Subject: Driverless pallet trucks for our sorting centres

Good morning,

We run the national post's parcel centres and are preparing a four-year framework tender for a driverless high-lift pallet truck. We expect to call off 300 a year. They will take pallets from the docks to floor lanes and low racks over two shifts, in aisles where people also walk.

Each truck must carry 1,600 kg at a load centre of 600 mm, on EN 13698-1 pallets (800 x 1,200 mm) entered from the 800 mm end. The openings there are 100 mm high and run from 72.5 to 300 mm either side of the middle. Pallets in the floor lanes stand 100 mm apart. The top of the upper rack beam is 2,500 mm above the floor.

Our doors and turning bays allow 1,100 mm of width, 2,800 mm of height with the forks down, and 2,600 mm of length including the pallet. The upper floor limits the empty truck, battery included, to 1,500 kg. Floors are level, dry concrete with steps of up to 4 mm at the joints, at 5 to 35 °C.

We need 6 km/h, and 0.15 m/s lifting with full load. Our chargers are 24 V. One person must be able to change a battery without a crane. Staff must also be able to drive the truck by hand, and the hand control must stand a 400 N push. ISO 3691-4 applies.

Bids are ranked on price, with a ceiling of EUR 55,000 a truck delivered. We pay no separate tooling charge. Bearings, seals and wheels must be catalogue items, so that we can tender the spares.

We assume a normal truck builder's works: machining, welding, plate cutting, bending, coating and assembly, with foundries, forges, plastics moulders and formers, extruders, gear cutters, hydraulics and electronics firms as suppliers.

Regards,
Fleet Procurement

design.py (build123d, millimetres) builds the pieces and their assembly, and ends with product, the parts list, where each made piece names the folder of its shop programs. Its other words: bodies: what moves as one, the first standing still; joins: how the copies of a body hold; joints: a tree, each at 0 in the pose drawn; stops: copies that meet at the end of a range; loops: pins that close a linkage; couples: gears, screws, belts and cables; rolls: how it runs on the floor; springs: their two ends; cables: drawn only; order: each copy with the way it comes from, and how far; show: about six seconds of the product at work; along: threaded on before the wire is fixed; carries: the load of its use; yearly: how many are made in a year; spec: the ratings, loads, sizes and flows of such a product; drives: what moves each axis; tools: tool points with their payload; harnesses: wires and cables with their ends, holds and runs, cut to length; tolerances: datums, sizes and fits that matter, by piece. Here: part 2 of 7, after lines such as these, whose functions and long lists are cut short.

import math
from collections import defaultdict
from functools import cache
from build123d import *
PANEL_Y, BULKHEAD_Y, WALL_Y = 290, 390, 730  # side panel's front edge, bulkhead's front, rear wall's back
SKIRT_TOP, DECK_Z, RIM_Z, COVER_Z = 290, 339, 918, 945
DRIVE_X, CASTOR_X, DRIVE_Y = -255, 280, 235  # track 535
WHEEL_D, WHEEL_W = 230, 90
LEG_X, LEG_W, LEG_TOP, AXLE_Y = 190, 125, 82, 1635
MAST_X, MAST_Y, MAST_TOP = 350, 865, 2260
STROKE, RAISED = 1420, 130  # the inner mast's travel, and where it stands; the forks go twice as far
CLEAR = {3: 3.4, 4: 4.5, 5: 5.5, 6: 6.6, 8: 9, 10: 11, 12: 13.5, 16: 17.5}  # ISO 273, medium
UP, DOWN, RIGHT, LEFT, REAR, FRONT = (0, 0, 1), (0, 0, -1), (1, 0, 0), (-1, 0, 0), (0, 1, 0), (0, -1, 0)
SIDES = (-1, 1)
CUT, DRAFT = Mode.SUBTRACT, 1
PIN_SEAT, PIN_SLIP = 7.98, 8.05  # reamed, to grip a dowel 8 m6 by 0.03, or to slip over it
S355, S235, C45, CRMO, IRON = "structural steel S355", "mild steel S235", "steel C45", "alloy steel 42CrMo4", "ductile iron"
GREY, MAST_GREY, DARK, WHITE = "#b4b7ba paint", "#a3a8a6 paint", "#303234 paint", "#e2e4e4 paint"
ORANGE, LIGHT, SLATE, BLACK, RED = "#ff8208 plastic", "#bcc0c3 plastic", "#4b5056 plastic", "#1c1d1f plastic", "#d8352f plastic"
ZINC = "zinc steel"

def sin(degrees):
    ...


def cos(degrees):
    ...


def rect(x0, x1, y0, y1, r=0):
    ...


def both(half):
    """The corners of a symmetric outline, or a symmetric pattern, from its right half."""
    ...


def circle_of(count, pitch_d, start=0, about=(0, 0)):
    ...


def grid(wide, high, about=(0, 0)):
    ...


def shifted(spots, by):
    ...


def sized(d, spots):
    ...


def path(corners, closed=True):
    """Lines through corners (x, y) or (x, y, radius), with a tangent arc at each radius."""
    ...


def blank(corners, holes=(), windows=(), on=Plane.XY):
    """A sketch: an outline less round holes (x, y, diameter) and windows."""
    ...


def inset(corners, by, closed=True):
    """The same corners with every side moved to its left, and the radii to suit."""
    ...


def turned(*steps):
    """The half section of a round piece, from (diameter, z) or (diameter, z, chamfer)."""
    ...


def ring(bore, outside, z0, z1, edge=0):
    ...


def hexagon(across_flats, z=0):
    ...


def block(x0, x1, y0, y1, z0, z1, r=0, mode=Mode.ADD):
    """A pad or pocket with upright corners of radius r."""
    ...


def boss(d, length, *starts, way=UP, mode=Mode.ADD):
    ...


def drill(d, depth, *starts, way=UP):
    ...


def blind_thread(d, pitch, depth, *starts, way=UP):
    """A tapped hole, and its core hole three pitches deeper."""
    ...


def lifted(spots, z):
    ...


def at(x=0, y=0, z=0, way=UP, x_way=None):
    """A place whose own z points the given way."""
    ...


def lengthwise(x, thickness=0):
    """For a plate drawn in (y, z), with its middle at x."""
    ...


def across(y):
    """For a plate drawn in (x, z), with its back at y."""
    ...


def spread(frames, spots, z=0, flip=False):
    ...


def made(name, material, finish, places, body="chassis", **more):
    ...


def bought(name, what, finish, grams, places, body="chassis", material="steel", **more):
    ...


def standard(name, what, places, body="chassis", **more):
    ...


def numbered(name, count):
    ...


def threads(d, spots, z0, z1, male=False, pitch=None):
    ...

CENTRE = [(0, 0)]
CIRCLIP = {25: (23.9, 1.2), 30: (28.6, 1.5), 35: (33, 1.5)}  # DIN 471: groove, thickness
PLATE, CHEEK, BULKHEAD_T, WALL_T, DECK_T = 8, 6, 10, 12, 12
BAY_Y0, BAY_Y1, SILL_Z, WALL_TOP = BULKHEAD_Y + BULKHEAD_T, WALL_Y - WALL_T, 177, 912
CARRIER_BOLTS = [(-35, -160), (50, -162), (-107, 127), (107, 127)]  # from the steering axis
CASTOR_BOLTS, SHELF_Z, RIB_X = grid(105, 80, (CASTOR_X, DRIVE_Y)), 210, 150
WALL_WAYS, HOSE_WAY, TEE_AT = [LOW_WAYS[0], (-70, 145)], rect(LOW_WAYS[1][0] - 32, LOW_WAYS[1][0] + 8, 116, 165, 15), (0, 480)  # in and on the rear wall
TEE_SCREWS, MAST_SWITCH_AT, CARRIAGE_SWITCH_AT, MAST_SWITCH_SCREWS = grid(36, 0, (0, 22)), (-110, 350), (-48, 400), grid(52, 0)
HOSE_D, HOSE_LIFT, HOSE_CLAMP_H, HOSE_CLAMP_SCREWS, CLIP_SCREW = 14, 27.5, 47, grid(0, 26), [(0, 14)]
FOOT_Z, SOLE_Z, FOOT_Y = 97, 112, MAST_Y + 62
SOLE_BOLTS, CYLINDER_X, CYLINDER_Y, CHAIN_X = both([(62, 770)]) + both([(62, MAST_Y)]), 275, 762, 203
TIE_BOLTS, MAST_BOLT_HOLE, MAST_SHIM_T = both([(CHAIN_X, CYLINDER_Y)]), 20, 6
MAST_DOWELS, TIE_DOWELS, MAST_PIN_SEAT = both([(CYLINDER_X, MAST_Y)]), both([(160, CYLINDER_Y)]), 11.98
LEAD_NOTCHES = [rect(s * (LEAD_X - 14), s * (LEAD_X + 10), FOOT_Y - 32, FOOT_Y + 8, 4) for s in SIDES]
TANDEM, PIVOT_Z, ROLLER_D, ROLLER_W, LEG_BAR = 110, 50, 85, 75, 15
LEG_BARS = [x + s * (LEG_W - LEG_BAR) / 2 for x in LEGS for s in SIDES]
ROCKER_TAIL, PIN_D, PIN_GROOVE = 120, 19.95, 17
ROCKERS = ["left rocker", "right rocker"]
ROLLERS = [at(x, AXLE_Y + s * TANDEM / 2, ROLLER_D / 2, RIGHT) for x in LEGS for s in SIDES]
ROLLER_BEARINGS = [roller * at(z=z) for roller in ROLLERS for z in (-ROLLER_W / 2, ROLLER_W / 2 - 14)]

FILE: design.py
bought("Load roller", "polyurethane load roller 85 x 75 on a steel core, seats 47, 700 kg", "#b9833c plastic", 1100, ROLLERS, numbered("load roller", 4), "polyurethane on steel")
standard("Roller bearing inner", "BEARING 6204", ROLLER_BEARINGS, ROCKERS)
standard("Roller bearing outer", "BEARING 6204", ROLLER_BEARINGS, numbered("load roller", 4))
bought("Roller shim", "shim ring DIN 988 20 x 28 x 1", "steel", 2, [roller * at(z=z) for roller in ROLLERS for z in (-ROLLER_W / 2 - 1, ROLLER_W / 2)], ROCKERS)
standard("Rocker set screw", "ISO4026 M6x16", [at(x, AXLE_Y, PIVOT_Z + d / 2 + 16) for x, d in zip(LEG_BARS, (PIN_D, PIN_GROOVE) * 2)])

CASTOR_SHIMS, CASTOR_SHIM_T = 5, 2  # made up at the build until the truck stands level; one comes out for each 2 that the drive tyre wears
CASTOR_D, CASTOR_W, CASTOR_TRAIL, CASTOR_Z = 140, 60, 35, SHELF_Z - CASTOR_SHIMS * CASTOR_SHIM_T - 10
CASTOR_POT, CASTOR_SPRING, CASTOR_DROP, CASTOR_RISE = 80, 105, 8, 8  # the spring's housing and fitted length; the wheel's travel


def make_castor_plate():
    top, ledge = CASTOR_SPRING + 8, 74 - CASTOR_DROP
    with BuildPart() as plate:
        block(-68, 68, -55, 55, 0, 10, 10)
        revolve(ring(0, CASTOR_POT, 0, top, 1))
        revolve(turned((0, 0), (64.1, 0), (64.1, ledge), (70.1, ledge), (70.1, CASTOR_SPRING), (0, CASTOR_SPRING)), mode=CUT)
        drill(CLEAR[10], 10, *grid(105, 80))
    return plate.part


def make_castor_shim():
    """Open at one side, so that it draws out past the spring's housing."""
    half = CASTOR_POT / 2 + 1
    with BuildPart() as shim:
        extrude(blank(rect(-68, 68, -55, 55, 10), sized(CLEAR[10], grid(105, 80)), [rect(-half, half, -half, 100, 38)]), CASTOR_SHIM_T)
    return shim.part


def make_castor_ram():
    """Holds the spring and the swivel's race; its flange and its collar end the travel."""
    with BuildPart() as ram:
        revolve(turned((0, -28), (70, -28), (70, -20), (40, -20), (40, -12), (84, -12), (84, -CASTOR_RISE), (64, -CASTOR_RISE), (64, 74), (70, 74), (70, 80), (52, 80), (52, 0), (0, 0)))
    return ram.part


def make_castor_fork():
    axle = CASTOR_D / 2 - CASTOR_Z
    with BuildPart() as fork:
        extrude(blank([(-36, -30), (CASTOR_TRAIL - 14, axle - 20, 16), (CASTOR_TRAIL + 24, axle - 20, 16), (36, -30)], on=Plane.YZ), CASTOR_W / 2 + 9, both=True)
        block(-CASTOR_W / 2 - 0.5, CASTOR_W / 2 + 0.5, -80, 80, -160, -40, mode=CUT)
        revolve(turned((0, -40), (104, -40), (104, -12.1, 4), (40.1, -12.1), (40.1, -19.9), (70.1, -19.9), (70.1, -28.1), (0, -28.1)))
        boss(20, CASTOR_W + 24, (-CASTOR_W / 2 - 12, CASTOR_TRAIL, axle), way=RIGHT)
    return fork.part


def make_castor_wheel():
    with BuildPart() as wheel:
        revolve(turned((20.1, -CASTOR_W / 2), (CASTOR_D, -CASTOR_W / 2, 4), (CASTOR_D, CASTOR_W / 2, 4), (20.1, CASTOR_W / 2)))
    return wheel.part


CASTOR = "sprung swivel castor, 140 x 60 polyurethane, plate 136 x 110, 750 kg; flat-wire die spring ISO 10243 light 50 x 152, 60 N/mm, 2.8 kN as it stands"
ON_CASTOR = at(CASTOR_X, DRIVE_Y, CASTOR_Z)
made("Castor shim", S235, ZINC, [ON_CASTOR * at(z=10 + k * CASTOR_SHIM_T) for k in range(CASTOR_SHIMS)])
bought("Castor plate", CASTOR, ZINC, 2380, ON_CASTOR)
bought("Castor spring", CASTOR, "green paint", 540, ON_CASTOR, material="spring steel")
bought("Castor ram", CASTOR, "steel", 1350, ON_CASTOR, "castor ram")
standard("Castor bolt", "ISO4017 M10x35", spread(at(), CASTOR_BOLTS, CASTOR_Z, flip=True))
bought("Castor fork", CASTOR, ZINC, 2300, ON_CASTOR, "castor")
bought("Castor wheel", CASTOR, "#b9833c plastic", 2600, at(CASTOR_X, DRIVE_Y + CASTOR_TRAIL, CASTOR_D / 2, RIGHT), "castor wheel", "polyurethane on iron")

# ---------------------------------------------------------------- drive and steering
DRIVE = at(DRIVE_X, DRIVE_Y)
WHEEL = DRIVE * at(z=WHEEL_D / 2, way=RIGHT)
MODULE, RING_TEETH, PINION_TEETH, BACKLASH = 2.5, 100, 20, 0.15
GEAR_Z, GEAR_W, SLEW_Z, SLEW_H, CARRIER_T = 287, 22, 309, 30, 20
CARRIER_TOP = DECK_Z + CARRIER_T
GEAR_CENTRES = MODULE * (RING_TEETH + PINION_TEETH) / 2
PINION_AT, FEELER_AT = (GEAR_CENTRES, 0), (GEAR_CENTRES * cos(45), -GEAR_CENTRES * sin(45))
INNER_SCREWS, OUTER_SCREWS, MOTOR_SCREWS = circle_of(8, 150, 22.5), circle_of(8, 218, 22.5), circle_of(4, 184, 45)
STEERING_SCREWS, FEELER_SCREWS, WHEEL_BOLTS, BRAKE_SCREWS = circle_of(4, 83, 45), circle_of(2, 76, 45), circle_of(5, 80), circle_of(3, 112, 90)
CARRIER_BORES = [(0, 0, 100), (*PINION_AT, 60), (*FEELER_AT, 58)]
SLEW_SEAT_D, SLEW_SEAT = 240.05, 3  # the carrier's recess, which centres the slewing bearing on the motor's seat
SEAT_RELIEF = 66  # opens the recess round the pinions' bores, where its rim would be too thin
LAYSHAFT_X, HELICAL, BEVEL = 68, 3, 7
MOTOR_L, BRAKE_H = 270, 48


def gear(teeth, on=Plane.XY):
    """Involute teeth of 20 degrees, the first on the x axis."""
    pitch = MODULE * teeth / 2
    base, root, tip = pitch * cos(20), pitch - 1.25 * MODULE, pitch + MODULE

    def involute(radius):
        angle = math.acos(min(base / radius, 1))
        return math.degrees(math.tan(angle) - angle)

    def flank(radius, tooth, side):
        angle = 360 * tooth / teeth + side * (90 / teeth - math.degrees(BACKLASH / 2 / pitch) + involute(pitch) - involute(radius))
        return radius * cos(angle), radius * sin(angle)

    start, edges = max(base, root), []
    for k in range(teeth):
        for side in SIDES:
            edges.append(Edge.make_three_point_arc(*[flank(r, k, side) for r in (start, 0.55 * start + 0.45 * tip, tip)]))
            if root < base:
                edges.append(Edge.make_line(flank(root, k, side), flank(base, k, side)))
        edges += [Edge.make_line(flank(tip, k, -1), flank(tip, k, 1)), Edge.make_line(flank(root, k, 1), flank(root, k + 1, -1))]
    return on * Face(Wire(edges))


def drive_carrier_plate():
    holes = CARRIER_BORES + sized(CLEAR[12], CARRIER_BOLTS) + sized(CLEAR[8], OUTER_SCREWS) + sized(8, MOTOR_SCREWS)
    holes += sized(6, shifted(STEERING_SCREWS, PINION_AT)) + sized(5, shifted(FEELER_SCREWS, FEELER_AT))
    with BuildPart() as carrier:
        extrude(blank([(-128, -100, 20), (-55, -184, 20), (120, -184, 20), (210, -70, 20), (210, 50, 20), (130, 149, 20), (-128, 149, 14)], holes), CARRIER_T)
    return carrier.part


def make_drive_carrier():
    with BuildPart() as carrier:
        add(drive_carrier_plate())
        with BuildSketch():
            Circle(SLEW_SEAT_D / 2)
            with Locations(PINION_AT, FEELER_AT):
                Circle(SEAT_RELIEF / 2)
        extrude(amount=SLEW_SEAT, mode=CUT)
    return carrier.part


def make_ring_gear():
    with BuildPart() as wheel:
        extrude(gear(RING_TEETH), GEAR_W, UP)
        drill(120, GEAR_W, (0, 0))
        drill(CLEAR[8], GEAR_W, *INNER_SCREWS)
    return wheel.part


def make_steering_pinion():
    with BuildPart() as pinion:
        extrude(gear(PINION_TEETH), GEAR_W + 4, UP)
        drill(19, GEAR_W + 4, (0, 0))
        block(0, 12.3, -3, 3, 0, GEAR_W + 4, mode=CUT)  # DIN 6885 keyway
    return pinion.part


def make_slewing_inner_ring():
    with BuildPart() as inner:
        revolve(turned((120, 0, 1), (180, 0), (180, 10), (192, 16), (180, 22), (180, SLEW_H), (120, SLEW_H, 1)))
        drill(CLEAR[8], SLEW_H, *INNER_SCREWS)
        drill(15, 9, *lifted(INNER_SCREWS, SLEW_H - 9))
    return inner.part


def make_slewing_outer_ring():
    with BuildPart() as outer:
        revolve(turned((180.1, 3), (240, 3, 1), (240, SLEW_H + 3, 1), (180.1, SLEW_H + 3), (180.1, 22), (192.1, 16), (180.1, 10)))
        drill(8, SLEW_H + 3, *OUTER_SCREWS)
    return outer.part


def make_gear_case():
    axle = WHEEL_D / 2
    with BuildPart() as case:
        boss(184, GEAR_Z - 236, (0, 0, 236))
        boss(118, GEAR_Z - 241, (LAYSHAFT_X, 0, 236))
        boss(119.95, GEAR_W + 6, (0, 0, GEAR_Z))
        block(50, 105, -42, 42, axle, 237, 10)
        boss(152, 55, (50, 0, axle), way=RIGHT)
        boss(88, 56, (-5, 0, axle), way=RIGHT)
        drill(106, 24, (LAYSHAFT_X, 0, 241))
        drill(38, 24, (0, 0, 241))
        drill(32.1, 50, (0, 0, 265))
        drill(22.1, 70, (LAYSHAFT_X, 0, 175))
        drill(139, 42, (56, 0, axle), way=RIGHT)
        drill(72, 30, (-5, 0, axle), (33, 0, axle), way=RIGHT)
        drill(64, 10, (24, 0, axle), way=RIGHT)
        drill(8, 16, *lifted(INNER_SCREWS, GEAR_Z), way=DOWN)
    return case.part


def make_input_pinion():  # the gearbox's teeth are drawn as pitch bodies
    with BuildPart() as pinion:
        revolve(turned((0, 241.1), (33.6, 241.1), (33.6, 264.9), (32, 264.9), (32, 325), (20, 325, 1), (20, 285), (0, 285)))
        block(0, 12.8, -3, 3, 287, 325, mode=CUT)
    return pinion.part


def make_layshaft():
    with BuildPart() as shaft:
        revolve(turned((0, 160), (13, 160), (19, 182), (22, 186), (22, 241.1), (101.6, 241.1), (101.6, 264.9), (0, 264.9)))
    return shaft.part


def make_wheel_shaft():
    with BuildPart() as shaft:
        revolve(turned((0, -32), (49.95, -32, 1), (49.95, -22), (108, -22), (108, -8), (35, -8), (35, 51), (46, 51), (46, 78), (88, 78), (90, 75), (133, 78), (133, 92), (0, 92)))
        drill(12, 14, *lifted(WHEEL_BOLTS, -22))
    return shaft.part


def make_taper_cone():
    with BuildPart() as cone:
        revolve(turned((35, 0), (62, 0), (54, 18), (35, 18)))
    return cone.part


def make_taper_cup():
    with BuildPart() as cup:
        revolve(turned((62.1, 0), (72, 0), (72, 18), (54.1, 18)))
    return cup.part


def make_drive_wheel():
    half = WHEEL_W / 2
    with BuildPart() as wheel:
        revolve(turned((50, -34), (150, -34), (166, -half), (WHEEL_D, -half, 6), (WHEEL_D, half, 6), (166, half), (156, -22), (50, -22, 1)))
        drill(CLEAR[12], 12, *lifted(WHEEL_BOLTS, -34))
    return wheel.part


MOTOR_STUDS = [(-72, y, MOTOR_L) for y in (81, 107, 133)]
ENCODER_SOCKETS = [(x, -92, MOTOR_L - 14) for x in (-14, 14)]


def make_traction_motor():
    with BuildPart() as motor:
        revolve(turned((25.1, -6), (99.95, -6, 1), (99.95, 0), (200, 0), (200, 12), (164, 12), (164, 40), (150, 40), (150, MOTOR_L - 30), (164, MOTOR_L - 30), (164, MOTOR_L, 5),
                       (25.1, MOTOR_L), (25.1, MOTOR_L - 20), (91, MOTOR_L - 20), (91, 20), (25.1, 20)))
        with Locations((0, 0, MOTOR_L / 2 + 5)), PolarLocations(77.5, 20):
            Box(8, 4, MOTOR_L - 68)  # cooling ribs
        block(-28, 28, -92, -70, MOTOR_L - 28, MOTOR_L - 2, 3)  # encoder
        block(-86, -10, 72, 145, MOTOR_L - 24, MOTOR_L - 8, 5)  # terminal board
        boss(18, 8, *MOTOR_STUDS, way=DOWN)
        boss(8, 14, *MOTOR_STUDS)
        drill(CLEAR[8], 12, *MOTOR_SCREWS)
        drill(6, 16, *lifted(BRAKE_SCREWS, MOTOR_L), way=DOWN)
    return motor.part


def make_traction_rotor():
    with BuildPart() as rotor:
        revolve(turned((0, -72), (20, -72, 1), (20, -30), (25, -30), (25, 20.1), (34, 20.1), (34, 55), (90, 55), (90, MOTOR_L - 55), (34, MOTOR_L - 55), (34, MOTOR_L - 20.1),
                       (25, MOTOR_L - 20.1), (25, MOTOR_L + 2), (20, MOTOR_L + 2), (20, MOTOR_L + 30, 1), (0, MOTOR_L + 30)))
        for z in (-66, MOTOR_L + 4):
            extrude(blank(rect(-3, 3, z, z + 20, 3), on=Plane.YZ.offset(6.5)), 6, mode=CUT)
    return rotor.part


def make_brake_magnet():
    with BuildPart() as magnet:
        revolve(turned((100, 0), (128, 0), (128, BRAKE_H, 2), (40.1, BRAKE_H), (40.1, 12.3), (100, 12.3)))
        block(-10, 10, -74, -60, 24, 44, 2)
        drill(CLEAR[6], BRAKE_H, *BRAKE_SCREWS)
    return magnet.part


def make_brake_disc():
    with BuildPart() as disc:
        revolve(turned((20, 2), (60, 2), (60, 0.2), (96, 0.2), (96, 12), (40, 12), (40, 26), (20, 26)))
        block(0, 12.8, -3, 3, 0, 26, mode=CUT)
    return disc.part


STEERING_L = 225


def make_steering_motor():
    with BuildPart() as motor:
        revolve(turned((0, 20), (25.1, 20), (25.1, -18), (59.95, -18, 1), (59.95, 0), (96, 0), (96, 8), (70, 8), (70, 78), (64, 78), (64, 84), (70, 84), (70, STEERING_L, 4), (0, STEERING_L)))
        block(-22, 22, -44, -20, STEERING_L - 36, STEERING_L - 8, 3)
        drill(CLEAR[6], 8, *STEERING_SCREWS)
    return motor.part


def make_steering_shaft():
    seat = GEAR_Z - 2 - CARRIER_TOP
    with BuildPart() as shaft:
        revolve(turned((0, seat + 0.5), (18.98, seat + 0.5, 0.6), (18.98, seat + GEAR_W + 4), (25, seat + GEAR_W + 4), (25, 19.9), (0, 19.9)))
        extrude(blank(rect(-3, 3, seat + 3, seat + 23, 3), on=Plane.YZ.offset(6)), 6, mode=CUT)
        drill(6, 18, (0, 0, seat))
    return shaft.part


def make_wheel_angle_sensor():
    with BuildPart() as sensor:
        revolve(turned((0, 0), (10.1, 0), (10.1, -16), (57.95, -16, 1), (57.95, 0), (88, 0), (88, 4), (58, 4), (58, 46, 2), (0, 46)))
        drill(CLEAR[5], 4, *FEELER_SCREWS)
    return sensor.part


def make_sensor_pinion():
    with BuildPart() as pinion:
        extrude(gear(PINION_TEETH, Plane.XY.offset(GEAR_Z + 8 - CARRIER_TOP)), 10, UP)
        boss(10, CARRIER_TOP - GEAR_Z - 10, (0, 0, -0.1), way=DOWN)
    return pinion.part


GEARBOX = "upright wheel gearbox 21:1, helical and spiral bevel stage, taper roller bearings 30207, oil filled, 400 N m"
MOTOR = "three-phase traction motor 24 V 2.3 kW, 2950 rpm, IP54, with two-channel encoder"
BRAKE = "spring-applied brake 16 N m, 24 V, bore 20, 128 x 48"
STEERING = "steering motor 24 V 0.4 kW with encoder and planetary gearbox 40:1, 45 N m"
SLEW = "sealed four-point slewing bearing 120 x 240 x 33"
FEELER = "absolute multi-turn angle sensor, 4096 turns without a battery, with measuring pinion m2.5 z20, 24 V, CANopen safety"
ON_CARRIER = DRIVE * at(z=CARRIER_TOP)
MESHED = Rot(0, 0, 180 / PINION_TEETH)
PINION = DRIVE * at(*PINION_AT, GEAR_Z - 2) * MESHED
TAPERS = [WHEEL * at(z=7), WHEEL * at(z=51, way=DOWN)]
made("Drive carrier", S355, DARK, DRIVE * at(z=DECK_Z))
made("Ring gear", CRMO, "blackened steel", DRIVE * at(z=GEAR_Z), "steering")
made("Steering pinion", CRMO, "blackened steel", PINION, "pinion")
bought("Slewing inner ring", SLEW, "steel", 3200, DRIVE * at(z=SLEW_Z), "steering")
bought("Slewing outer ring", SLEW, "steel", 4400, DRIVE * at(z=SLEW_Z), threads=threads(8, OUTER_SCREWS, SLEW_H + 3, 3))
bought("Gear case", GEARBOX, DARK, 12500, DRIVE, "steering", "cast iron", threads=threads(8, INNER_SCREWS, GEAR_Z, GEAR_Z - 16))
bought("Input pinion", GEARBOX, "steel", 430, DRIVE, "rotor")
bought("Layshaft", GEARBOX, "steel", 1600, DRIVE * at(LAYSHAFT_X), "layshaft")
bought("Wheel shaft", GEARBOX, "steel", 3400, WHEEL, "drive wheel", threads=threads(12, WHEEL_BOLTS, -22, -8))
bought("Taper cone", GEARBOX, "steel", 220, TAPERS, "drive wheel")
bought("Taper cup", GEARBOX, "steel", 110, TAPERS, "steering")
bought("Wheel seal", GEARBOX, "black rubber", 30, WHEEL * at(z=-4), "steering", "rubber NBR")
bought("Drive wheel", "drive wheel 230 x 90, polyurethane on cast iron, five holes on 80, 1100 kg", "#b9833c plastic", 8500, WHEEL, "drive wheel", "polyurethane on iron")
bought("Traction motor", MOTOR, "aluminium", 17000, ON_CARRIER, material="aluminium",
       threads=threads(6, BRAKE_SCREWS, MOTOR_L, MOTOR_L - 16) + threads(8, [stud[:2] for stud in MOTOR_STUDS], MOTOR_L, MOTOR_L + 14, True))
bought("Traction rotor", MOTOR, "steel", 8000, ON_CARRIER, "rotor")
bought("Brake magnet", BRAKE, ZINC, 2900, ON_CARRIER * at(z=MOTOR_L))
bought("Brake disc", BRAKE, DARK, 350, ON_CARRIER * at(z=MOTOR_L), "rotor")
bought("Steering motor", STEERING, "black paint", 4300, ON_CARRIER * at(*PINION_AT))
bought("Steering shaft", STEERING, "steel", 300, ON_CARRIER * at(*PINION_AT) * MESHED, "pinion", threads=threads(6, CENTRE, GEAR_Z - 1.5 - CARRIER_TOP, GEAR_Z + 16 - CARRIER_TOP))
bought("Wheel angle sensor", FEELER, "aluminium", 320, ON_CARRIER * at(*FEELER_AT), material="aluminium")
bought("Sensor pinion", FEELER, "white plastic", 60, ON_CARRIER * at(*FEELER_AT) * MESHED, "feeler", "acetal")
bought("Shaft key", "parallel key DIN 6885 A 6 x 6 x 20", "steel", 5, [ON_CARRIER * at(6.5, 0, -66), ON_CARRIER * at(6.5, 0, MOTOR_L + 4), PINION * at(6, 0, 3)], ["rotor", "rotor", "pinion"])
bought("Pinion washer", "large washer 6.4 x 25 x 2", ZINC, 7, PINION * at(z=-2), "pinion")
standard("Pinion screw", "ISO4762 M6x16", PINION * at(z=-2, way=DOWN), "pinion")
standard("Carrier bolt", "ISO4017 M12x35", spread(ON_CARRIER, CARRIER_BOLTS))
standard("Inner ring screw", "ISO4762 M8x55", spread(DRIVE, INNER_SCREWS, SLEW_Z + SLEW_H - 9), "steering")
standard("Outer ring screw", "ISO4762 M8x35", spread(ON_CARRIER, OUTER_SCREWS))
standard("Motor screw", "ISO4762 M8x25", spread(ON_CARRIER, MOTOR_SCREWS, 12))
standard("Brake screw", "ISO4762 M6x60", spread(ON_CARRIER, BRAKE_SCREWS, MOTOR_L + BRAKE_H))
standard("Steering motor screw", "ISO4762 M6x20", spread(ON_CARRIER * at(*PINION_AT), STEERING_SCREWS, 8))
standard("Angle sensor screw", "ISO4762 M5x12", spread(ON_CARRIER * at(*FEELER_AT), FEELER_SCREWS, 4))
standard("Wheel bolt", "ISO4017 M12x25", spread(WHEEL, WHEEL_BOLTS, -34, flip=True), "drive wheel")

# ---------------------------------------------------------------- mast
RAIL_W, RAIL_H, RAIL_T, RAIL_GAP, TIE_T = 120, 45, 15, 4, 15
RAIL_Y0, RAIL_Y1 = MAST_Y - RAIL_W / 2, MAST_Y + RAIL_W / 2
INNER_X = MAST_X - RAIL_H - RAIL_GAP
CARRIAGE_X = INNER_X - RAIL_H - RAIL_GAP
INNER_Z0, INNER_Z1, HEAD_TIE_T, UPPER_TIE_TOP = SOLE_Z + TIE_T, 2130, 20, 1845
PULLEY_R, PULLEY_Z, PULLEY_W, LUG_OFF = 50, 2060, 28, 19
PULLEY_Y, CHAIN_Y = CYLINDER_Y + PULLEY_R, CYLINDER_Y + 2 * PULLEY_R
MAST_ROLLER_D, MAST_ROLLER_W, MAST_ROLLER_Z, CARRIAGE_ROLLER_Z = RAIL_W - 2 * RAIL_T - 0.2, 25, (160, 790), (175, 655)
TIE_HALF, TIE_Y, LOWER_TIE_Z, GUSSET_T, BARREL_WAY = 320, 700, WALL_TOP + MAST_SHIM_T, 10, 60  # a cylinder passes the ties with its weld bead on
STUB_L, STUB_SHOULDER, SIDE_PLAY = 33, 4.5, 0.3
STUB_D, STUB_PILOT, PILOT_L, CARTRIDGE_D, CARTRIDGE_Z, PEG_AT = 34.99, 16, 6, 26, 6, (0, 6)
SIDE_ROLLER_D, SIDE_ROLLER_W = 20, 14
SIDE_ROLLER_Z = RAIL_GAP + RAIL_H - RAIL_T - SIDE_PLAY - SIDE_ROLLER_D / 2
PULLEY_SEAT, PULLEY_BEARING_W = 61.975, 23.8  # 62 N7, for a 3206 bearing with C3 play
STOP_BOLTS = both([(CARRIAGE_X - 14, MAST_Y + 22)])
FOOT_TIE_SCREWS = grid(2 * INNER_X - RAIL_H, RAIL_W - RAIL_T, (0, MAST_Y))  # the tie comes off to let the carriage in
# Two dowels in each rail's end take its twist. Their holes are drilled and reamed through the screwed-on tie into the welded mast,
# and those in the rails are then eased to a slip fit
RAIL_DOWELS = 80
FOOT_TIE_DOWELS = grid(2 * INNER_X - RAIL_T, RAIL_DOWELS, (0, MAST_Y))
INNER, CARRIAGE = at(z=RAISED), at(z=2 * RAISED)
SHEAVE_X, SHEAVE_Y, SHEAVE_Z, SHEAVE_ROOT, SHEAVE_RIM, LIFT_CABLE_D = 96, 837, 2049, 136, 156, 6.5  # the head tie, 3 over the rim, keeps the cable in
SHEAVE_R = (SHEAVE_ROOT + LIFT_CABLE_D) / 2
CLAMP_Z, CLAMP_H, CLAMP_SCREWS = 1970, 24, grid(20, 0)
TOP_PORT, SIDE_PORT, PLUG_L = (-32, 0, 26), (-24, 18, 15), 40  # of a junction box; how far an M12 plug stands out
ENCODER_AT, TIE_BOX_AT = (-110, 762), (SHEAVE_X - TOP_PORT[0], SHEAVE_Y - SHEAVE_R)  # the box's port is in line with clamp and sheave
EYE_Y, EYE_Z, EYE_D = 796, 2055, 110
# For the hoist, a 20 mm pin through the rails on each side holds the inner mast up by HOIST_LIFT; the side rollers run beside the holes
HOIST_LIFT, HOIST_PIN_Z, HOIST_PIN_Y, HOIST_PIN_HOLE = 400, 1300, 28, 22


def channel():
    half = RAIL_W / 2
    return blank([(-half, 0), (half, 0), (half, RAIL_H), (half - RAIL_T, RAIL_H), (half - RAIL_T, RAIL_T), (RAIL_T - half, RAIL_T), (RAIL_T - half, RAIL_H), (-half, RAIL_H)])


def make_outer_rail():
    with BuildPart() as rail:
        extrude(channel(), MAST_TOP - SOLE_Z)
        drill(HOIST_PIN_HOLE, RAIL_T, (HOIST_PIN_Y, 0, HOIST_PIN_Z - SOLE_Z), way=REAR)
    return rail.part


def make_inner_rail():
    with BuildPart() as rail:
        extrude(channel(), INNER_Z1 - INNER_Z0)
        drill(HOIST_PIN_HOLE, RAIL_T, (HOIST_PIN_Y, 0, HOIST_PIN_Z - HOIST_LIFT - INNER_Z0), way=REAR)
        drill(STUB_PILOT, PILOT_L + 1, *[(0, 0, z - INNER_Z0) for z in MAST_ROLLER_Z], way=REAR)  # blind: the carriage's side rollers run on the web's other face
        drill(PIN_SLIP, 15, *grid(RAIL_DOWELS, 0, (0, RAIL_T / 2)))
        blind_thread(6, 1, 15, *grid(RAIL_W - RAIL_T, 0, (0, RAIL_H / 2)))
    return rail.part


def make_mast_sole():
    holes = sized(MAST_BOLT_HOLE, SOLE_BOLTS) + sized(CLEAR[10], both([(CYLINDER_X, CYLINDER_Y)])) + sized(MAST_PIN_SEAT, MAST_DOWELS)
    with BuildPart() as sole:
        extrude(blank(both([(320, WALL_Y + 2), (320, 784, 4), (MAST_X + 8, 784), (MAST_X + 8, FOOT_Y)]), holes, LEAD_NOTCHES), TIE_T)
    return sole.part


def mast_tie(holes):
    edge = both([(TIE_HALF, TIE_Y, 3), (TIE_HALF, 784, 3), (MAST_X, 784), (MAST_X, RAIL_Y0), (MAST_X - RAIL_H, RAIL_Y0), (MAST_X - RAIL_H - 3, RAIL_Y0 - 2)])
    vane_way = rect(MAST_SWITCH_AT[0] - 35, CARRIAGE_SWITCH_AT[0] + 35, RAIL_Y0 - 7, RAIL_Y0 + 7, 3)
    return blank(edge, [*sized(BARREL_WAY, both([(CYLINDER_X, CYLINDER_Y)])), *holes], [vane_way])


def make_lower_tie():
    with BuildPart() as tie:
        extrude(mast_tie(sized(MAST_BOLT_HOLE, TIE_BOLTS) + sized(MAST_PIN_SEAT, TIE_DOWELS)), TIE_T)
    return tie.part


def make_upper_tie():
    with BuildPart() as tie:
        extrude(mast_tie(sized(CLEAR[16], both([(CHAIN_X, CYLINDER_Y)])) + sized(5, grid(96, 0, ENCODER_AT) + grid(0, 52, TIE_BOX_AT))), HEAD_TIE_T)
    return tie.part


def make_mast_shim():
    with BuildPart() as shim:
        extrude(blank(rect(-25, 25, -25, 25, 3), windows=[rect(-9, 9, -9, 40, 8)]), MAST_SHIM_T)
    return shim.part


def make_hoisting_eye():
    """The crane sets the mast on the chassis by it."""
    half, foot = EYE_D / 2, UPPER_TIE_TOP - EYE_Z
    with BuildPart() as eye:
        extrude(blank(both([(25, foot), (25, -80, 30), (half, -35, 50), (half, half, half - 0.1)]), [(0, 0, EYE_D - 40)]), 12)
    return eye.part


def make_tie_gusset():  # leads the pull on a tie into the rail
    with BuildPart() as gusset:
        extrude(blank([(TIE_Y + 16, 0), (RAIL_Y0, 0), (RAIL_Y0, 120), (RAIL_Y0 - 15, 120), (TIE_Y + 16, 20)]), GUSSET_T)
    return gusset.part


def make_rail_doubler():
    with BuildPart() as doubler:
        extrude(blank([(RAIL_Y0 + 7, SOLE_Z), (RAIL_Y1 - 7, SOLE_Z), (RAIL_Y1 - 7, 590, 6), (RAIL_Y0 + 7, 550, 6)]), 6)
    return doubler.part


def make_height_vane():  # the mast switch sees it while the forks are under 500
    with BuildPart() as vane:
        extrude(blank([(-25, 0), (25, 0), (25, 240, 5), (-25, 240, 5)]), 6)
    return vane.part


def make_sheave_lug():
    with BuildPart() as lug:
        extrude(blank(both([(18, -18, 14), (28, INNER_Z1 - SHEAVE_Z)]), [(0, 0, 10)]), PLATE)
    return lug.part


def make_clamp_tab():  # cranked round the plug in the box's end
    foot = UPPER_TIE_TOP - CLAMP_Z
    with BuildPart() as tab:
        extrude(blank([(-42, foot), (-20, foot), (-20, -80, 20), (16, -30, 20), (16, 12, 3), (-16, 12, 3), (-16, -20, 20), (-42, -60, 20)], sized(5, CLAMP_SCREWS)), PLATE)
    return tab.part


def make_foot_tie():
    with BuildPart() as tie:
        extrude(blank(rect(-INNER_X, INNER_X, RAIL_Y0, RAIL_Y1), sized(40, SOLE_BOLTS[2:]) + sized(CLEAR[6], FOOT_TIE_SCREWS) + sized(PIN_SEAT, FOOT_TIE_DOWELS), LEAD_NOTCHES), TIE_T)
        with Locations(*spread(at(), FOOT_TIE_SCREWS, flip=True)):
            CounterSinkHole(CLEAR[6] / 2, 7, counter_sink_angle=90)
    return tie.part


def make_head_tie():
    edge = both([(INNER_X, 736, 12), (INNER_X, RAIL_Y1), (CARRIAGE_X - 30, RAIL_Y1), (CARRIAGE_X - 40, RAIL_Y1 - 12)])
    with BuildPart() as tie:
        extrude(blank(edge, sized(CLEAR[12], both([(CYLINDER_X, CYLINDER_Y)])) + sized(16, STOP_BOLTS) + [(*ENCODER_AT, 8)]), HEAD_TIE_T)
    return tie.part


def make_pulley_lug():
    with BuildPart() as lug:
        extrude(blank(both([(28, -28, 24), (38, INNER_Z1 - PULLEY_Z)]), [(0, 0, 30.2)]), PLATE)
    return lug.part


def make_roller_stub():  # the side roller's holder sits in its end, clocked by a peg
    groove, seat = CIRCLIP[35][0], STUB_SHOULDER + MAST_ROLLER_W
    with BuildPart() as stub:
        revolve(turned((0, -PILOT_L), (STUB_PILOT - 0.2, -PILOT_L, 1), (STUB_PILOT - 0.2, 0), (45, 0), (45, STUB_SHOULDER), (STUB_D, STUB_SHOULDER),
                       (STUB_D, seat), (groove, seat), (groove, seat + 1.6), (STUB_D, seat + 1.6), (STUB_D, STUB_L, 0.4), (0, STUB_L)))
        drill(CARTRIDGE_D, STUB_L, (0, 0, CARTRIDGE_Z))
        drill(4.2, 5, (*PEG_AT, CARTRIDGE_Z), way=DOWN)
    return stub.part


def make_side_roller_holder():
    """Drawn about the roller's middle, with its pin."""
    seat = CARTRIDGE_Z + 1 - SIDE_ROLLER_Z
    with BuildPart() as holder:
        revolve(ring(0, CARTRIDGE_D - 0.1, seat, 7, 0.5))
        drill(SIDE_ROLLER_D + 1, SIDE_ROLLER_W + 0.2, (-SIDE_ROLLER_W / 2 - 0.1, 0, 0), way=RIGHT)
        boss(8, 20, (-10, 0, 0), way=RIGHT)
        boss(4, 5, (*PEG_AT, seat), way=DOWN)
    return holder.part


def make_side_roller():
    with BuildPart() as roller:
        revolve(ring(8.1, SIDE_ROLLER_D, -SIDE_ROLLER_W / 2, SIDE_ROLLER_W / 2, 0.5))
    return roller.part


def make_mast_roller_tyre():
    with BuildPart() as tyre:
        revolve(turned((55.1, 0), (MAST_ROLLER_D, 0, 1), (MAST_ROLLER_D, MAST_ROLLER_W, 1), (55.1, MAST_ROLLER_W)))
    return tyre.part


def pulley_section(seat):
    """The groove is 22 wide, for a leaf chain ISO 4347 LH1034 (BL534) of 20.3."""
    half, shoulder = PULLEY_W / 2, -PULLEY_BEARING_W / 2
    return [(56, -half), (102, -half), (104, 1 - half), (104, -11), (85, -11), (85, 11), (104, 11), (104, half - 1), (102, half), (63.2, half), (seat, round(half - (63.2 - seat) / 2, 2)), (seat, shoulder), (56, shoulder)]


def make_chain_pulley():
    with BuildPart() as pulley:
        revolve(turned(*pulley_section(PULLEY_SEAT)))
    return pulley.part


def make_pulley_pin():
    end = LUG_OFF + PLATE / 2
    with BuildPart() as pin:
        revolve(turned((0, -end - 5), (38, -end - 5, 1), (38, -end), (29.98, -end), (29.98, end), (28.6, end), (28.6, end + 1.6), (29.98, end + 1.6), (29.98, end + 4.5, 0.8), (0, end + 4.5)))
    return pin.part


def make_chain_anchor():
    """The stud stands on its seat at z = 0. ISO 4347 LH1034: each slot takes two inner plates of 2.44, on a pin of 5.95."""
    with BuildPart() as anchor:
        boss(16, 82, (0, 0, -52))
        block(-11, 11, -10, 10, 28, 63.5, 2)
        for s in SIDES:
            block(s * 1.15, s * 6.35, -10, 10, 47, 64, mode=CUT)
        boss(5.95, 26, (-13, 0, 56), way=RIGHT)
    return anchor.part


def rail_places(x, z):
    return [at(s * x, MAST_Y, z, x_way=(0, s, 0)) for s in SIDES]


STUBS = [frame * at(s * x, MAST_Y, z, (s, 0, 0)) for frame, x, levels in ((INNER, INNER_X, MAST_ROLLER_Z), (CARRIAGE, CARRIAGE_X, CARRIAGE_ROLLER_Z)) for s in SIDES for z in levels]
PULLEYS = [INNER * at(s * CHAIN_X, PULLEY_Y, PULLEY_Z, (s, 0, 0)) for s in SIDES]
ANCHOR_LUG_Z, UNDER_TIE = 320, UPPER_TIE_TOP - HEAD_TIE_T
ANCHORS = [frame * at(s * CHAIN_X, y, z) for frame, y, z in ((at(), CYLINDER_Y, UPPER_TIE_TOP), (CARRIAGE, CHAIN_Y, ANCHOR_LUG_Z)) for s in SIDES]
SLIDERS = ["inner mast", "carriage"]
MAST_ROLLER, PULLEY_BEARING = "sealed mast roller bearing 35 x 89.8 x 25, graded to the rail in steps of 0.3, 60 kN", "double-row ball bearing 3206-2RS C3, 30 x 62 x 23.8"
made("Mast sole", S355, MAST_GREY, at(z=FOOT_Z))
made("Outer rail", S355, MAST_GREY, rail_places(MAST_X, SOLE_Z))
made("Rail doubler", S355, MAST_GREY, [lengthwise(s * (MAST_X + 3), 6) for s in SIDES])
made("Lower tie", S355, MAST_GREY, at(z=LOWER_TIE_Z))
made("Upper tie", S355, MAST_GREY, at(z=UNDER_TIE))
made("Hoisting eye", S355, MAST_GREY, across(EYE_Y) * at(y=EYE_Z))
CLAMP = at(SHEAVE_X - CLAMP_H / 2, SHEAVE_Y - SHEAVE_R, CLAMP_Z, RIGHT)
made("Clamp tab", S355, MAST_GREY, CLAMP * at(z=-PLATE))
made("Tie gusset", S355, MAST_GREY, [at(s * (TIE_HALF - GUSSET_T / 2) - up * GUSSET_T / 2, 0, z, (up, 0, 0)) for z, up in ((LOWER_TIE_Z + TIE_T, 1), (UNDER_TIE, -1)) for s in SIDES])
made("Inner rail", S355, MAST_GREY, rail_places(INNER_X, INNER_Z0 + RAISED), "inner mast")
made("Foot tie", S355, MAST_GREY, INNER * at(z=SOLE_Z), "inner mast")
made("Height vane", S355, MAST_GREY, INNER * at(MAST_SWITCH_AT[0], RAIL_Y0 + 6, INNER_Z0, FRONT), "inner mast")
made("Head tie", S355, MAST_GREY, INNER * at(z=INNER_Z1), "inner mast")
made("Pulley lug", S355, MAST_GREY, [INNER * at(s * CHAIN_X + k * LUG_OFF - PLATE / 2, PULLEY_Y, PULLEY_Z, RIGHT) for s in SIDES for k in SIDES], "inner mast")
ON_SHEAVE_LUG = INNER * at(SHEAVE_X + 11, SHEAVE_Y, SHEAVE_Z, LEFT, FRONT)
made("Sheave lug", S355, MAST_GREY, ON_SHEAVE_LUG * at(z=-PLATE), "inner mast")
made("Roller stub", S355, "steel", STUBS, SLIDERS)
made("Chain pulley", CRMO, "blackened steel", PULLEYS, numbered("pulley", 2))
made("Pulley pin", CRMO, ZINC, PULLEYS, "inner mast")
bought("Mast roller ring", MAST_ROLLER, "steel", 270, spread(STUBS, CENTRE, STUB_SHOULDER), SLIDERS)
bought("Mast roller tyre", MAST_ROLLER, "steel", 720, spread(STUBS, CENTRE, STUB_SHOULDER), numbered("mast roller", 8))
SIDE_ROLLER, SIDE_ROLLERS = "side-thrust needle roller 20 x 14 in a holder 26, greased for life, 8 kN", spread(STUBS, CENTRE, SIDE_ROLLER_Z)
bought("Side roller shim", "shim pack DIN 988 18 x 25, 1 thick, made up to 0.3 of side play", "steel", 2, spread(STUBS, CENTRE, CARTRIDGE_Z), SLIDERS)
bought("Side roller holder", SIDE_ROLLER, "steel", 45, SIDE_ROLLERS, SLIDERS)
bought("Side roller", SIDE_ROLLER, "steel", 28, [place * at(way=RIGHT) for place in SIDE_ROLLERS], numbered("side roller", 8))
bought("Roller circlip", "shaft circlip DIN 471 35 x 1.5", "blackened steel", 4, spread(STUBS, CENTRE, STUB_SHOULDER + MAST_ROLLER_W), SLIDERS, "spring steel", flexible=True)
bought("Pulley bearing inner", PULLEY_BEARING, "steel", 120, spread(PULLEYS, CENTRE, -PULLEY_BEARING_W / 2), "inner mast")
bought("Pulley bearing outer", PULLEY_BEARING, "steel", 170, spread(PULLEYS, CENTRE, -PULLEY_BEARING_W / 2), numbered("pulley", 2))
bought("Pulley shim", "shim pack DIN 988 30 x 42, 3 thick, made up to the lugs", "steel", 15, [p * at(z=s * (PULLEY_BEARING_W + 3) / 2 - 1.5) for p in PULLEYS for s in SIDES], "inner mast")
bought("Pulley circlip", "shaft circlip DIN 471 30 x 1.5", "blackened steel", 3, spread(PULLEYS, CENTRE, LUG_OFF + PLATE / 2), "inner mast", "spring steel", flexible=True)
bought("Chain anchor", "anchor M16 for leaf chain BL534, pitch 15.875", ZINC, 230, ANCHORS, ["chassis", "carriage"], threads=threads(16, CENTRE, -52, 26, male=True))
standard("Anchor nut", "ISO4032 M16", spread(ANCHORS, CENTRE), ["chassis", "carriage"])
standard("Anchor load nut", "ISO4032 M16", spread(ANCHORS[:2], CENTRE, -HEAD_TIE_T, flip=True) + spread(ANCHORS[2:], CENTRE, -TIE_T, flip=True), ["chassis", "carriage"])
standard("Foot tie screw", "ISO10642 M6x25", spread(INNER, FOOT_TIE_SCREWS, SOLE_Z + 0.28, flip=True), "inner mast")

standard("Foot tie dowel", "ISO2338 8x24", spread(INNER, FOOT_TIE_DOWELS, SOLE_Z + 2), "inner mast")
standard("Mast dowel", "ISO2338 12x28", spread(at(), MAST_DOWELS, LEG_TOP + 1))
standard("Tie dowel", "ISO2338 12x40", spread(at(), TIE_DOWELS, LOWER_TIE_Z + TIE_T - 40))
bought("Mast shim", "pack of slotted shims 50 x 50 for M16, leaves 0.1 to 3, made up to the gap of 0 to 12", "steel", 85, spread(at(), TIE_BOLTS, WALL_TOP))
standard("Sole washer", "ISO7089 M16", spread(at(), SOLE_BOLTS, SOLE_Z))
standard("Sole bolt", "ISO4017 M16x55", spread(at(), SOLE_BOLTS, SOLE_Z + 3))
standard("Tie washer", "ISO7089 M16", spread(at(), TIE_BOLTS, LOWER_TIE_Z + TIE_T))
standard("Tie bolt", "ISO4017 M16x45", spread(at(), TIE_BOLTS, LOWER_TIE_Z + TIE_T + 3))
standard("Carriage stop", "ISO4017 M16x20", spread(INNER, STOP_BOLTS, INNER_Z1, flip=True), "inner mast")
bought("Pin hole plug", "ribbed hole plug 22", BLACK, 2, [at(s * MAST_X, MAST_Y + s * HOIST_PIN_Y, HOIST_PIN_Z, (s, 0, 0)) for s in SIDES], material="LDPE")

# ---------------------------------------------------------------- lift cylinders
BARREL_D, BARREL_BORE, PLUNGER_D, BASE_H, PORT_Z = 55, 45, 40, 60, 30  # the barrel is honed cylinder tube, bore H8
HEAD_Z, HEAD_H, GLAND_THREAD, GLAND_IN, GLAND_OUT = 1898, 60, 60, 28, 20
GLAND_Z, SEAL_Z, BLEED_Z = HEAD_Z + HEAD_H, 8, 17
STOP_TUBE_D, STOP_TUBE_T, STOP_TUBE_L, COLLAR_H = 44, 1.5, 280, 25  # at full stroke the tube keeps the two guide rings over 300 apart
GUIDE_T, GUIDE_W, GLAND_GUIDE_Z, COLLAR_GUIDE_Z = 1.5, 15, -22, 5
LEAD_IN, LEAD_IN_ANGLE = 5, 20  # ISO 5597: the plunger's top opens the lips of seal and wiper
ROD_END_H, ROD_SPIGOT_D, ROD_SPIGOT_L = 12, 20, 6  # the plunger is longer than the lathe, so its lead-in is on a turned end that is pressed in
PLUNGER_Z = GLAND_Z - GLAND_IN - STROKE - STOP_TUBE_L
PORT, PORT_PITCH, PORT_CORE, PORT_DEEP = 16.66, 1.337, 15.3, 13  # G3/8, ISO 228
PORT_FACE, PORT_SPOT, PORT_SEAL = 23.5, 28, 2  # ISO 1179-1 spot face, from the axis and across; the bonded seal's thickness
ELBOW_X, ELBOW_H = 34, 70  # reach and height of a swaged hose end
TEE_PORT, TEE_Z = 52, CYLINDER_Y - WALL_Y  # from the tee's middle to its cones, and to the wall


def make_cylinder_base():
    """Its bevel makes a groove for a full-penetration seam to the barrel, which the spigot backs."""
    with BuildPart() as base:
        revolve(turned((0, 0), (BARREL_D, 0, 1), (BARREL_D, BASE_H - 5), (BARREL_BORE + 1.5, BASE_H), (BARREL_BORE - 0.3, BASE_H), (BARREL_BORE - 0.3, BASE_H + 6, 1), (0, BASE_H + 6)))
        blind_thread(10, 1.5, 12, (0, 0, 0))
        drill(10, BASE_H + 10 - PORT_Z, (0, 0, BASE_H + 6), way=DOWN)
        drill(PORT_SPOT, 5, (PORT_FACE, 0, PORT_Z), way=RIGHT)
        drill(PORT, PORT_DEEP, (PORT_FACE, 0, PORT_Z), way=LEFT)
        drill(PORT_CORE, PORT_DEEP + 4, (PORT_FACE, 0, PORT_Z), way=LEFT)
        drill(8, PORT_FACE, (PORT_FACE, 0, PORT_Z), way=LEFT)
    return base.part


def make_cylinder_barrel():
    with BuildPart() as barrel:
        revolve(ring(BARREL_BORE, BARREL_D, 0, HEAD_Z + 10 - SOLE_Z - BASE_H))
    return barrel.part


def make_cylinder_head():
    with BuildPart() as head:
        revolve(turned((BARREL_D + 0.3, 0, 0.5), (72, 0, 2), (72, HEAD_H, 1), (64.4, HEAD_H), (64.4, HEAD_H - 1.6), (GLAND_THREAD, HEAD_H - 1.6), (GLAND_THREAD, 24), (46, 24), (46, 10), (BARREL_D + 0.3, 10)))
        blind_thread(6, 1, 7, (36, 0, BLEED_Z), way=LEFT)
        drill(2.5, 15, (36, 0, BLEED_Z), way=LEFT)
    return head.part


def make_cylinder_gland():
    """Guide ring and rod seal lie in closed grooves, the iron stays clear of the plunger, and its lower face meets the stop tube."""
    bore, wiper, guide = PLUNGER_D + 0.4, GLAND_OUT - 7, PLUNGER_D + 2 * GUIDE_T
    with BuildPart() as gland:
        revolve(turned((bore, -GLAND_IN, 0.3), (GLAND_THREAD, -GLAND_IN, 1.2), (GLAND_THREAD, -4), (57.6, -4), (57.6, 0), (72, 0), (72, GLAND_OUT, 1), (50, GLAND_OUT, 0.6), (50, wiper), (bore, wiper),
                       (bore, SEAL_Z), (50, SEAL_Z), (50, SEAL_Z - 8), (bore, SEAL_Z - 8),
                       (bore, GLAND_GUIDE_Z + GUIDE_W), (guide, GLAND_GUIDE_Z + GUIDE_W), (guide, GLAND_GUIDE_Z), (bore, GLAND_GUIDE_Z)))
        drill(5.5, 6, *lifted(circle_of(2, 61), GLAND_OUT), way=DOWN)  # for a pin spanner
    return gland.part


def make_plunger():
    """The seat for its end is reamed H7 and keeps the drill's point; the bar is ground true to it."""
    length = INNER_Z1 - ROD_END_H - PLUNGER_Z
    seat = length - ROD_SPIGOT_L - 1
    with BuildPart() as plunger:
        revolve(turned((0, 0), (PLUNGER_D, 0), (PLUNGER_D, length), (ROD_SPIGOT_D, length), (ROD_SPIGOT_D, seat), (0, seat - 0.3 * ROD_SPIGOT_D)))
        blind_thread(12, 1.75, 24, (0, 0, 0))
        blind_thread(12, 1.75, 32, (0, 0, length), way=DOWN)
    return plunger.part


def make_plunger_end():
    """Its spigot is 0.03 tight; the plunger's bolt passes through it."""
    nose, spigot = PLUNGER_D - 2 * LEAD_IN * sin(LEAD_IN_ANGLE) / cos(LEAD_IN_ANGLE), ROD_SPIGOT_D + 0.03
    with BuildPart() as rod_end:
        revolve(turned((CLEAR[12], -ROD_SPIGOT_L), (spigot, -ROD_SPIGOT_L, 0.5), (spigot, 0), (PLUNGER_D, 0), (PLUNGER_D, ROD_END_H - LEAD_IN), (nose, ROD_END_H), (CLEAR[12], ROD_END_H)))
    return rod_end.part


def make_stop_collar():
    """Carries the plunger's lower guide ring and the stop tube; the oil passes through it."""
    land, root, top = BARREL_BORE - 0.6, BARREL_BORE - 2 * GUIDE_T, COLLAR_GUIDE_Z + GUIDE_W
    with BuildPart() as collar:
        revolve(turned((CLEAR[12], 0), (land, 0, 1), (land, COLLAR_GUIDE_Z), (root, COLLAR_GUIDE_Z), (root, top), (land, top), (land, COLLAR_H, 0.2), (CLEAR[12], COLLAR_H)))
        drill(10, COLLAR_H, *circle_of(3, BARREL_BORE))
    return collar.part


def make_stop_tube():
    with BuildPart() as tube:
        revolve(ring(STOP_TUBE_D - 2 * STOP_TUBE_T, STOP_TUBE_D, 0, STOP_TUBE_L))
    return tube.part


def make_guide_ring(bore, outside):
    """Split, and sprung into its groove."""
    with BuildPart() as guide:
        revolve(ring(bore, outside, 0, GUIDE_W - 0.2))
        block(0, outside, -1, 1, 0, GUIDE_W, mode=CUT)
    return guide.part


def make_bleed_screw():
    with BuildPart() as screw:
        revolve(turned((0, -10), (4.8, -10, 0.6), (4.8, -6.5), (6, -6.5), (6, 12, 1), (0, 12)))
        extrude(hexagon(8, 2), 5)
    return screw.part


def make_burst_valve():
    with BuildPart() as valve:
        extrude(hexagon(22, 3), 19)
        boss(24, 3, (0, 0, 0))
        boss(PORT, 47, (0, 0, -13))
        drill(8, 47, (0, 0, -13))
    return valve.part


def make_hose_elbow():
    """Swivel nut, bent tube and ferrule; z = 0 is the cone's seat."""
    with BuildPart() as elbow:
        with BuildSketch():
            Circle(5.5)
        sweep(path=Plane.YZ * path([(0, 0), (0, ELBOW_X, 20), (ELBOW_H, ELBOW_X)], closed=False))
        extrude(hexagon(22, -10), 16)
        boss(19, 30, (0, ELBOW_H, ELBOW_X), way=FRONT)
        with BuildSketch():
            Circle(3.5)
        sweep(path=Plane.YZ * path([(0, 0), (0, ELBOW_X, 20), (ELBOW_H, ELBOW_X)], closed=False), mode=CUT)
        drill(PORT, 10, (0, 0, 0), way=DOWN)
    return elbow.part


def make_tee_block():
    with BuildPart() as tee:
        block(-28, 28, -28, 30, 0, 48, 2)
        for way in (LEFT, RIGHT, FRONT):
            extrude(Plane((0, 0, TEE_Z), z_dir=way) * hexagon(22, 28), 10, way)
            boss(PORT, TEE_PORT, (0, 0, TEE_Z), way=way)
        for way in (LEFT, RIGHT, FRONT):
            drill(8, TEE_PORT, (0, 0, TEE_Z), way=way)
        drill(CLEAR[6], 48, *TEE_SCREWS)
    return tee.part


def make_hose_grommet():
    with BuildPart() as grommet:
        extrude(blank(HOSE_WAY), WALL_T)
        for z in (-3, WALL_T):
            extrude(blank(inset(HOSE_WAY, -3), on=Plane.XY.offset(z)), 3)
        extrude(blank(inset(HOSE_WAY, 2.5), on=Plane.XY.offset(-3)), WALL_T + 6, mode=CUT)
    return grommet.part


def make_hose_clamp():  # its two halves, spacer and cover plate are drawn as one
    with BuildPart() as clamp:
        extrude(blank(rect(-15, 15, -21, 21, 3), sized(CLEAR[6], HOSE_CLAMP_SCREWS)), HOSE_CLAMP_H)
        drill(HOSE_D, 30, (-15, 0, HOSE_LIFT), way=RIGHT)
    return clamp.part


CYLINDERS = [at(s * CYLINDER_X, CYLINDER_Y, x_way=(-s, 0, 0)) for s in SIDES]
PLUNGERS = [INNER * place for place in CYLINDERS]
made("Cylinder base", S355, DARK, spread(CYLINDERS, CENTRE, SOLE_Z))
made("Cylinder barrel", S355, DARK, spread(CYLINDERS, CENTRE, SOLE_Z + BASE_H))
made("Cylinder head", S355, DARK, spread(CYLINDERS, CENTRE, HEAD_Z), threads=threads(GLAND_THREAD, CENTRE, HEAD_H - 1.6, 29, pitch=1.5))
made("Cylinder gland", IRON, "blackened steel", spread(CYLINDERS, CENTRE, GLAND_Z), threads=threads(GLAND_THREAD, CENTRE, -GLAND_IN, -4, male=True, pitch=1.5))
made("Plunger", C45, "chrome", spread(PLUNGERS, CENTRE, PLUNGER_Z), "inner mast")
made("Plunger end", C45, "steel", spread(PLUNGERS, CENTRE, INNER_Z1 - ROD_END_H), "inner mast")
made("Stop collar", IRON, "steel", spread(PLUNGERS, CENTRE, PLUNGER_Z - COLLAR_H), "inner mast")
made("Stop tube", S355, "steel", spread(PLUNGERS, CENTRE, PLUNGER_Z), "inner mast")
